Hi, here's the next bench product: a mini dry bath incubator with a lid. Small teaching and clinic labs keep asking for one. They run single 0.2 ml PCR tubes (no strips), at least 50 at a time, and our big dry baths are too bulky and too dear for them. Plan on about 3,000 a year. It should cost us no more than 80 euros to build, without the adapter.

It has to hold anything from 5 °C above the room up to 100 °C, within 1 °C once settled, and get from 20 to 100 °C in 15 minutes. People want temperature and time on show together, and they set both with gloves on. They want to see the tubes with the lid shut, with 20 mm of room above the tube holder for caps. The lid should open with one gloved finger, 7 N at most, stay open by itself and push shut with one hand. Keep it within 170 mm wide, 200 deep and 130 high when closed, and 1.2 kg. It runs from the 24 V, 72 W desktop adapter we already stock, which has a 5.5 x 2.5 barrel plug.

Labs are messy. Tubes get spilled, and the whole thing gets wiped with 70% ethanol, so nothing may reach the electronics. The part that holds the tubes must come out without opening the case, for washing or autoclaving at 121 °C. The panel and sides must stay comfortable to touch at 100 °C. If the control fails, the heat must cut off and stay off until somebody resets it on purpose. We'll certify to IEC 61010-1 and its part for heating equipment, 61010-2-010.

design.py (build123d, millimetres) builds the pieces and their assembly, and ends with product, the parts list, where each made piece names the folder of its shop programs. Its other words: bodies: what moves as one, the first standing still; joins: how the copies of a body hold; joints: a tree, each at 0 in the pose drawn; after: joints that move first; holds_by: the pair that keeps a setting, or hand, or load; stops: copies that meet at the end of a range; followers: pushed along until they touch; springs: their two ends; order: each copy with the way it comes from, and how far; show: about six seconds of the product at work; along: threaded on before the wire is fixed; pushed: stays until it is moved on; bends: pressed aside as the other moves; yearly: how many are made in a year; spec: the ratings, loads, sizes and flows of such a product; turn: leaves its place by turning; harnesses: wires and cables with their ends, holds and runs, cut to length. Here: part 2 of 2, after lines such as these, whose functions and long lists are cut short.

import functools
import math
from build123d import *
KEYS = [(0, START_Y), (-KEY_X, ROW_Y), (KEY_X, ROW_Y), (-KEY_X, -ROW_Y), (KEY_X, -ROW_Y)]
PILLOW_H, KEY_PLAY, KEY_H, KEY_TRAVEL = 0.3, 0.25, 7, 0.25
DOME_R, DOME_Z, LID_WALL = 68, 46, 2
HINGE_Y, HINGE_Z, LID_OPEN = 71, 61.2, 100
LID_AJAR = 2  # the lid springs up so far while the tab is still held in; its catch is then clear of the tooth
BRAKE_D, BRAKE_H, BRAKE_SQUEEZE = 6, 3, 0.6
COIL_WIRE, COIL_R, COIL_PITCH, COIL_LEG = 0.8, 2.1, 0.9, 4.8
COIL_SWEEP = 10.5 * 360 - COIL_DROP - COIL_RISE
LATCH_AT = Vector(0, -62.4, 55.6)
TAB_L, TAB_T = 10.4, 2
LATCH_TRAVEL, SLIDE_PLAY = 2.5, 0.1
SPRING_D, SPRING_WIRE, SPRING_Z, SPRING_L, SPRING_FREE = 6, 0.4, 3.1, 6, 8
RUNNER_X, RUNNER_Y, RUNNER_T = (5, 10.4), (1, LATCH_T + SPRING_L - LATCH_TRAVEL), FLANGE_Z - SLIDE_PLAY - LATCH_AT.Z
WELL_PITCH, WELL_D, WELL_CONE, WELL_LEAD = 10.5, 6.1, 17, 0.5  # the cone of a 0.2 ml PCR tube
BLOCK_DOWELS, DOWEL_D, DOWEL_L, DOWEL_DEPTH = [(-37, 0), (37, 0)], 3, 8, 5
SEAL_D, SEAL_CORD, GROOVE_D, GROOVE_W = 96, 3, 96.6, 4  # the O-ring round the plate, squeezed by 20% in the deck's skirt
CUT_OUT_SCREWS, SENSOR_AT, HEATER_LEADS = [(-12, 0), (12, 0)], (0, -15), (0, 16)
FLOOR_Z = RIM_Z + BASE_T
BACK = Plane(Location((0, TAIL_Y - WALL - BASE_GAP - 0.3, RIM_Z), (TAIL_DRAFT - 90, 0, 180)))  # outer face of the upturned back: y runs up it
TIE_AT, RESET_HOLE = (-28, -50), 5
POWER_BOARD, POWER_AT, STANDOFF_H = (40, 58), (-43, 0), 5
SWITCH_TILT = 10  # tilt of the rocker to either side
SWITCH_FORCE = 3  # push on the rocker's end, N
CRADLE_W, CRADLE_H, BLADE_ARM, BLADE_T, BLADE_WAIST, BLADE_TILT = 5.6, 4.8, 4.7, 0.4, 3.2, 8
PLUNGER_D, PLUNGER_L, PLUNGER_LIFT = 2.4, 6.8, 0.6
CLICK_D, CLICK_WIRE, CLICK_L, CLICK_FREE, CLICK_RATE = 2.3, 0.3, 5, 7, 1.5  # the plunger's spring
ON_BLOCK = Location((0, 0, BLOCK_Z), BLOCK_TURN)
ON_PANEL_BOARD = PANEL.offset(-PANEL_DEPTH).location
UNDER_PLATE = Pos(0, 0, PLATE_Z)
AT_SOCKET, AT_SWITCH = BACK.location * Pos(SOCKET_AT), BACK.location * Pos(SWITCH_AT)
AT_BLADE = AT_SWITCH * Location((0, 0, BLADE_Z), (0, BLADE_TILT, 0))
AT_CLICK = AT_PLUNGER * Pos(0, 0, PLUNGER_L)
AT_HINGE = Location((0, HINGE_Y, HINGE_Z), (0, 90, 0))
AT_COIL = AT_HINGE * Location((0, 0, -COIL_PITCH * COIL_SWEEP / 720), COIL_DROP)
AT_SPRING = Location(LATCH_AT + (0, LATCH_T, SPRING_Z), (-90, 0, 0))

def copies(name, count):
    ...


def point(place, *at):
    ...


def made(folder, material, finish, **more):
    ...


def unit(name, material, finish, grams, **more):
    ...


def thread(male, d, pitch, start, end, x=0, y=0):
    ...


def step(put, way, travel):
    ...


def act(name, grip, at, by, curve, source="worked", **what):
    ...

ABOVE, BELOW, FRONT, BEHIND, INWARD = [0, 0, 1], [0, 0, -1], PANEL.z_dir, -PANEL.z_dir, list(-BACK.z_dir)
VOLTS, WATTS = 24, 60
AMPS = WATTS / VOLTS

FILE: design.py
LINK = [("+5V", "red", 0.15), ("GND", "black", 0.15), ("HEAT", "yellow", 0.001), ("BEEP", "green", 0.002), ("NTC", "white", 0.001)]  # the lead between the boards
LED = "LED display 0.28 inch, 4 digits, red, common cathode, 20 mA a segment, 0.15 W"  # its colon is wired in place of the second digit's point
TACT = "tactile switch 6 x 6 x 7, surface mount, 1.6 N"
SOCKET = "DC barrel socket, panel 5.5 x 2.5, M12, 24 V 5 A"
ROCKER = f"rectangular rocker switch 21 x 15, cut-out 19.2 x 13, 1-pole, 6 A, {SWITCH_FORCE} N; spring {CLICK_RATE} N/mm, free length {CLICK_FREE}"
CUT_OUT = "bimetal disc thermostat, manual reset, 120 C, opens when hot, 10 A"
KEY_NAMES = ["start key", "temperature up key", "temperature down key", "time up key", "time down key"]
LID_GRIP = list(Vector(0, 0, DOME_Z) + Vector(0, -DOME_R).rotate(Axis.X, -30))
TUBE_GRIP = point(ON_BLOCK, WELL_PITCH, 0, 5)
BRAKING = [[copy, "Lid-1"] for copy in copies("Lid bumper", 2)]
WHITE = "#e6e7e4 plastic"

product = {
    "name": "Mini dry bath incubator with lid",
    "yearly": 3000,
    "pieces": {
        "Shell": made("shell", "PC-ABS V0", WHITE),
        "Deck": made("deck", "PBT-GF30 V0", WHITE),
        "Lid": made("lid", "PC", "#7f8fe0 clear"),
        "Latch": made("latch", "acetal (POM)", WHITE),
        "Latch spring": made("latch_spring", "stainless steel 304", "stainless steel"),
        "Lid spring": made("lid_spring", "stainless spring steel 301", "stainless steel", flexible=True),
        "Hinge pin": made("hinge_pin", "stainless steel 420", "stainless steel"),
        "Block": made("block", "aluminium 6061-T6", "#2b2c33 anodised"),
        "Hot plate": made("hot_plate", "aluminium 6061-T6", "anodised aluminium"),
        "Insulation pad": made("insulation_pad", "foam", "#b5523b rubber"),  # silicone foam, good for 200 C
        "Clamp plate": made("clamp_plate", "aluminium 5052-H32", "aluminium"),
        "Post": made("post", "PPS-GF40", "#5a4632 plastic"),
        "Base": made("base", "galvanised steel DX51D", "zinc steel"),
        "Overlay": made("overlay", "PC", "clear", flexible=True),
        "Spacer": made("spacer", "PC", "#1258b8 plastic", flexible=True),
        "Panel board": made("panel_board", "FR4", "green"),
        "Power board": made("power_board", "FR4", "green"),
        "Heater": unit("silicone foil heater 94 mm, self-adhesive, with leads, 24 V 60 W", "silicone", "#c8502d rubber", 14),
        "Thermistor": unit("NTC thermistor 10 k, M3 stud, with leads", "brass", "brass", 2, threads=[thread(True, 3, 0.5, 0, -6)]),
        "Thermal cut-out": unit(CUT_OUT, "phenolic", "black plastic", 2.4),
        "Cut-out cap": unit(CUT_OUT, "aluminium", "aluminium", 0.8),
        "Cut-out bracket": unit(CUT_OUT, "zinc steel", "zinc steel", 1.5),
        "Cut-out tabs": unit(CUT_OUT, "tinned brass", "tin", 1),
        "LED display": unit(LED, "pbt", "#24181c plastic", 2.4),
        "Display digits": unit(LED, "epoxy", "#ff3b30 plastic", 0.1),
        "Key switch": unit(TACT, "pa6", "black plastic", 0.25),
        "Key button": unit(TACT, "pom", "grey plastic", 0.06),
        "DC socket": unit(SOCKET, "pa6, glass-filled", "black plastic", 2, threads=[thread(True, 12, 1, -14, 0)]),
        "DC socket contacts": unit(SOCKET, "brass, nickel-plated", "nickel", 0.55),
        "DC socket nut": unit(SOCKET, "brass, nickel-plated", "nickel", 2.1, threads=[thread(False, 12, 1, -6.3, -2)]),
        "Power switch": unit(ROCKER, "pa66", "black plastic", 2.5),
        "Power rocker": unit(ROCKER, "pa66", "black plastic", 0.9),
        "Rocker plunger": unit(ROCKER, "pom", "white plastic", 0.04),
        "Rocker spring": unit(ROCKER, "spring steel", "steel", 0.03),
        "Contact blade": unit(ROCKER, "brass, silver-plated", "silver", 0.27),
        "Foot": {"bought": "FOOT 12x6"},
        "Lid bumper": {"bought": f"FOOT {BRAKE_D}x{BRAKE_H}"},
        "O-ring": {"bought": f"ORING {SEAL_D}x{SEAL_CORD}", "material": "silicone", "finish": "#b5523b rubber"},
        "Dowel": {"bought": f"ISO2338 {DOWEL_D}x{DOWEL_L}", "finish": "stainless steel"},
        "Post screw": {"bought": "ISO4762 M3x40", "finish": "stainless steel"},
        "Standoff": {"bought": f"STANDOFF M3x{STANDOFF_H}"},  # self-clinching; its head and groove are left off
        "Block screw": {"bought": "ISO4762 M2.5x10", "finish": "stainless steel"},
        "Panel screw": {"bought": "TAPPING 2.2x6.5"},
        **{name: {"bought": "ISO7045 M3x6"} for name in ("Board screw", "Cut-out screw")},
        **{name: {"bought": "TAPPING 2.9x9.5"} for name in ("Shell screw", "Deck screw")},
    },
    "bodies": {"frame": ["Base-1"], "lid": ["Lid-1"], "latch": ["Latch-1"], "rocker": ["Power rocker-1", "Rocker spring-1"], "plunger": ["Rocker plunger-1"], "blade": ["Contact blade-1"],
               **{name: [copy] for name, copy in zip(KEY_NAMES, copies("Key button", 5))}},
    "joins": [
        *[[copy, "Base-1", "glue"] for copy in copies("Foot", 4)],
        *[[copy, "Base-1", "press"] for copy in copies("Standoff", 4)],
        *[[copy, "Panel board-1", "solder"] for copy in copies("LED display", 2) + copies("Key switch", 5)],
        *[[copy, "Hot plate-1", "press"] for copy in copies("Dowel", 2)],
        *[[copy, "Shell-1", "glue"] for copy in copies("Lid bumper", 2)],
        ["Power switch-1", "Base-1", "snap"],
        ["Heater-1", "Hot plate-1", "glue"],
        ["Spacer-1", "Shell-1", "glue"],
        ["Overlay-1", "Spacer-1", "glue"],
        ["Hinge pin-1", "Shell-1", "press"],
    ],
    "joints": [
        {"name": "latch", "type": "slide", "on": "frame", "moves": "latch", "at": list(LATCH_AT + (0, sum(RUNNER_Y) / 2, RUNNER_T / 2)), "axis": [0, 1, 0], "range": [0, LATCH_TRAVEL]},
        {"name": "lid", "type": "hinge", "on": "frame", "moves": "lid", "at": point(AT_HINGE, 0, 0, 0), "axis": [-1, 0, 0], "range": [0, LID_OPEN], "holds_by": ["Latch-1", "Lid-1"]},
        {"name": "power", "type": "hinge", "on": "frame", "moves": "rocker", "at": point(AT_SWITCH, 0, 0, 1), "axis": list(BACK.y_dir), "range": [0, 2 * SWITCH_TILT], "holds_by": ["Rocker plunger-1", "Contact blade-1"]},
        {"name": "plunger", "type": "slide", "on": "rocker", "moves": "plunger", "at": point(AT_CLICK, 0, 0, 0), "axis": list(Plane(AT_CLICK).z_dir), "range": [0, PLUNGER_LIFT]},
        {"name": "blade", "type": "hinge", "on": "frame", "moves": "blade", "at": point(AT_BLADE, 0, 0, 0), "axis": list(-BACK.y_dir), "range": [0, 2 * BLADE_TILT]},
        *[{"name": name, "type": "slide", "on": "frame", "moves": name, "at": point(ON_PANEL_BOARD, *at, KEY_H), "axis": list(BEHIND), "range": [0, KEY_TRAVEL]} for name, at in zip(KEY_NAMES, KEYS)],
    ],
    "stops": [
        {"joint": "latch", "at": 0, "between": ["Latch-1", "Shell-1"]},
        {"joint": "latch", "at": LATCH_TRAVEL, "between": ["Latch-1", "Shell-1"]},
        {"joint": "lid", "at": 0, "between": ["Lid-1", "Deck-1"]},
        {"joint": "lid", "at": LID_OPEN, "between": ["Lid-1", "Shell-1"]},
    ],
    "followers": [
        {"joint": "latch", "between": ["Latch-1", "Lid-1"], "toward": -1},
        {"joint": "blade", "between": ["Contact blade-1", "Power rocker-1"], "pushed": True},
        {"joint": "plunger", "between": ["Rocker plunger-1", "Contact blade-1"], "toward": -1},
    ],
    "bends": BRAKING,
    "springs": [
        {"copy": "Latch spring-1", "from": ["latch", point(AT_SPRING, 0, 0, 0)], "to": ["frame", point(AT_SPRING, 0, 0, SPRING_L)]},
        {"copy": "Rocker spring-1", "from": ["plunger", point(AT_CLICK, 0, 0, 0)], "to": ["rocker", point(AT_CLICK, 0, 0, CLICK_L)]},
        {"copy": "Lid spring-1", "from": ["frame", point(AT_COIL, COIL_R, -COIL_LEG, 0)], "to": ["lid", point(AT_COIL * Location((0, 0, COIL_PITCH * COIL_SWEEP / 360), COIL_SWEEP), COIL_R, COIL_LEG, 0)]},
    ],
    "harnesses": [
        {"name": "Supply lead", "after": "Power switch-1",
         "ends": {"socket": {"on": "DC socket contacts-1", "by": "solder", "at": point(AT_SOCKET, 0, -2, -18), "out": INWARD, "pins": {"plus": point(AT_SOCKET, 0, 0, -18), "minus": point(AT_SOCKET, 0, -4, -18)}},
                  "switch": {"on": "Power switch-1", "by": "spade 4.8", "at": point(AT_SWITCH, 3.5, 0, -14), "out": INWARD, "row": [1, 0, 0], "pitch": 7},
                  "board": {"board": "Power board-1", "ref": "J1"}},
         "holds": {"y": {"at": [-24, 44, 17], "along": [-1, -0.5, 0.3]}},
         "runs": [["switch", 40, [-3, 41, 17], "y", 45, [-39, 31, 32], "board"], ["socket", 16, "y"]],
         "wires": [["VDC", "socket.plus", "switch.1", "AWG22 red silicone", AMPS], ["VIN", "switch.2", "board.1", "AWG22 red silicone", AMPS], ["GND", "socket.minus", "board.2", "AWG22 black silicone", AMPS]]},
        {"name": "Heater lead", "after": "@heater",  # this and the next are plugged in before the stack is set down
         "ends": {"board": {"board": "Power board-1", "ref": "J2"},
                  "cutout": {"on": "Cut-out tabs-1", "by": "flag 6.3", "at": point(UNDER_PLATE, 0, 0, -16), "out": [0, 1, 0], "row": ABOVE, "pins": {"1": point(UNDER_PLATE, -6, 0, -16), "2": point(UNDER_PLATE, 6, 0, -16)}},
                  "heater": {"on": "Heater-1", "by": "lead", "at": point(UNDER_PLATE, *HEATER_LEADS, -4), "out": BELOW, "row": [1, 0, 0], "pitch": 4}},
         "holds": {"y": {"at": [-4, 24, 21], "along": [-0.5, 1, 0]}},
         "runs": [["cutout", 25, "y", 62, [-12, 36, 20], [-27, 30, 27], "board"], ["heater", 22, "y"]],
         "wires": [["+24V", "board.1", "cutout.1", "AWG22 red silicone", AMPS], ["HEATER+", "cutout.2", "heater.2", "AWG22 white silicone", AMPS], ["HEATER-", "heater.1", "board.2", "AWG22 white silicone", AMPS]]},
        {"name": "Sensor lead", "after": "@heater",
         "ends": {"board": {"board": "Power board-1", "ref": "J3"},
                  "sensor": {"on": "Thermistor-1", "by": "lead", "at": point(UNDER_PLATE, *SENSOR_AT, -5), "out": BELOW, "row": [0, 1, 0], "pitch": 1.5}},
         "runs": [["sensor", 90, [4, -18, 14], [-8, -27, 11], [-17, -17, 20], [-23, -13, 29], "board"]],
         "wires": [["NTC", "sensor.1", "board.1", "AWG26 white PTFE", 0.001], ["GND", "sensor.2", "board.2", "AWG26 black PTFE", 0.001]]},
        {"name": "Panel lead", "after": "Post screw-3",
         "ends": {"power": {"board": "Power board-1", "ref": "J4"}, "panel": {"board": "Panel board-1", "ref": "J1"}},
         "holds": {"tie": {"tie": "Base-1", "at": [*TIE_AT, FLOOR_Z + 1.5], "along": [0, -1, 0]}},
         "runs": [["power", 50, [-35, -31, 29], "tie", 190, [-10, -70, 11], [25, -66, 11], [36, -54, 12], [22, -40, 13], [-6, -44, 20], "panel"]],
         "wires": [[net, f"power.{k}", f"panel.{k}", f"AWG26 {colour}", amps] for k, (net, colour, amps) in enumerate(LINK, 1)]},
    ],
    "order": [
        step(["Base-1"], ABOVE, 10),
        step(copies("Standoff", 4), BELOW, 12),
        step(copies("Foot", 4), BELOW, 5),
        step(["Power board-1"], ABOVE, 30),
        step(copies("Board screw", 4), ABOVE, 12),
        step(["DC socket-1", "DC socket contacts-1"], BACK.z_dir, 25),
        step(["DC socket nut-1"], INWARD, 20),
        step(["Power switch-1", "Power rocker-1", "Rocker plunger-1", "Rocker spring-1", "Contact blade-1"], BACK.z_dir, 25),
        {"group": "heater", "steps": [
            step(["Hot plate-1"], ABOVE, 10),
            step(copies("Dowel", 2), ABOVE, 10),
            step(["O-ring-1"], ABOVE, 15),
            step(["Heater-1"], BELOW, 10),
            step(["Thermal cut-out-1", "Cut-out cap-1", "Cut-out bracket-1", "Cut-out tabs-1"], BELOW, 10),
            step(copies("Cut-out screw", 2), BELOW, 25),
            step(["Thermistor-1"], BELOW, 25),
            step(["Insulation pad-1"], BELOW, 25),
            step(["Clamp plate-1"], BELOW, 25),
            step(copies("Post", 3), BELOW, 20)]},
        step(["@heater"], ABOVE, 40),
        step(copies("Post screw", 3), BELOW, 45),  # drawn tight once the O-ring has centred the plate in the deck
        step(["Block-1"], ABOVE, 10),
        step(copies("Block screw", 2), ABOVE, 25),
        {"group": "top", "steps": [
            step(["Shell-1"], ABOVE, 10),
            {"group": "catch", "steps": [step(["Latch-1"], ABOVE, 10), step(["Latch spring-1"], (0, 1, 0), 8)]},
            step(["@catch"], ABOVE, 15),
            step(["Deck-1"], ABOVE, 35),
            step(copies("Deck screw", 3), BELOW, 65),
            {"group": "panel", "steps": [
                step(["Panel board-1"], FRONT, 10),
                step(copies("Key switch", 5) + copies("Key button", 5), FRONT, 10),
                step(copies("LED display", 2) + copies("Display digits", 2), FRONT, 10)]},
            {"put": ["@panel"], "path": [list(BEHIND * 30), [0, 0, -45]]},
            step(copies("Panel screw", 4), BEHIND, 12),
            step(["Spacer-1"], FRONT, 10),
            step(["Overlay-1"], FRONT, 10),
            step(copies("Lid bumper", 2), ABOVE, 15),
            step(["Lid spring-1"], ABOVE, 15),
            {"put": ["Lid-1"], "turn": {"at": point(AT_HINGE, 0, 0, 0), "axis": [-1, 0, 0], "angle": LID_OPEN}, "path": [[0, 10, 20]]},  # set in and pinned standing open, where the spring is all but slack
            step(["Hinge pin-1"], (1, 0, 0), 80)]},
        step(["@top"], ABOVE, 70),
        step(copies("Shell screw", 4), BELOW, 15),
    ],
    "spec": {
        "size": [153, 178, 114], "grams": 1040, "volts": VOLTS, "watts": WATTS,  # from a mains adapter, which is an accessory
        "hot": {"Heater-1": 150},  # the foil's peak; the plate stays under the cut-out's 120
        "range_c": [25, 100],  # it only heats: from 5 over a room of 20
        "mates": [["Block-1", "tube 0.2 hole"]], "wetted": [], "meets": ["water", "ethanol"],
        "acts": [
            act("switch on", "Power rocker-1", point(AT_SWITCH, 6.5, 0, 4.2), ["Rocker spring-1", ["Rocker plunger-1", "Contact blade-1"]], [[0, 2.6], [9, 1.7], [12, -0.1], [2 * SWITCH_TILT, -0.7]], joint="power"),
            act("press latch tab", "Latch-1", list(LATCH_AT + (0, -TAB_L, TAB_T / 2)), ["Latch spring-1", ["Latch-1", "Lid-1"]], [[0, 1.1], [LATCH_TRAVEL, 2.2]], joint="latch"),
            act("open lid", "Lid-1", LID_GRIP, ["Lid spring-1", *BRAKING], [[LID_AJAR, -0.1], [50, -0.1], [80, 0], [LID_OPEN, 0.15]], joint="lid", after={"latch": LATCH_TRAVEL}),
            act("tube into well", "Block-1", TUBE_GRIP, ["the well's cone"], [[0, 0], [11, 0.1], [12, 2]], "usual value", mate="tube 0.2", after={"lid": LID_OPEN}),
            act("close lid", "Lid-1", LID_GRIP, ["Lid spring-1", *BRAKING, "Latch spring-1", ["Lid-1", "Latch-1"]],
                [[LID_OPEN, 0.45], [50, 0.15], [1.4, 0.15], [1.3, 2], [1, 2.6], [0.9, 1.5], [0.2, 1.8], [0.1, 0.15], [0, 0.15]], joint="lid"),
            *[act("key press", copies("Key button", 5)[k], point(ON_PANEL_BOARD, *KEYS[k], KEY_H), ["bought snap dome", "Overlay-1"], [[0, 1.5], [0.15, 3.9], [0.2, 3.4], [KEY_TRAVEL, 4.5]], joint=KEY_NAMES[k])
              for k in (1, 3, 0)],  # the finger is on the overlay's pillow, which bends onto the button
            act("tube from hole", "Block-1", TUBE_GRIP, ["the well's cone"], [[0, 1.5], [0.5, 0.1], [12, 0]], "usual value", mate="tube 0.2", after={"lid": LID_OPEN}),
        ],
    },
    "show": [
        {"move": {"power": 2 * SWITCH_TILT}, "seconds": 0.4},
        {"light": True, "seconds": 0.6},
        {"move": {"latch": LATCH_TRAVEL}, "seconds": 0.5},
        {"move": {"lid": LID_OPEN}, "seconds": 1.4},
        {"move": {"latch": 0}, "seconds": 0.6},
        {"move": {"lid": LID_AJAR}, "seconds": 1.4},
        {"move": {"lid": 0}, "seconds": 0.6},
        {"move": {"start key": KEY_TRAVEL}, "seconds": 0.3},
        {"move": {"start key": 0}, "seconds": 0.3},
    ],
}
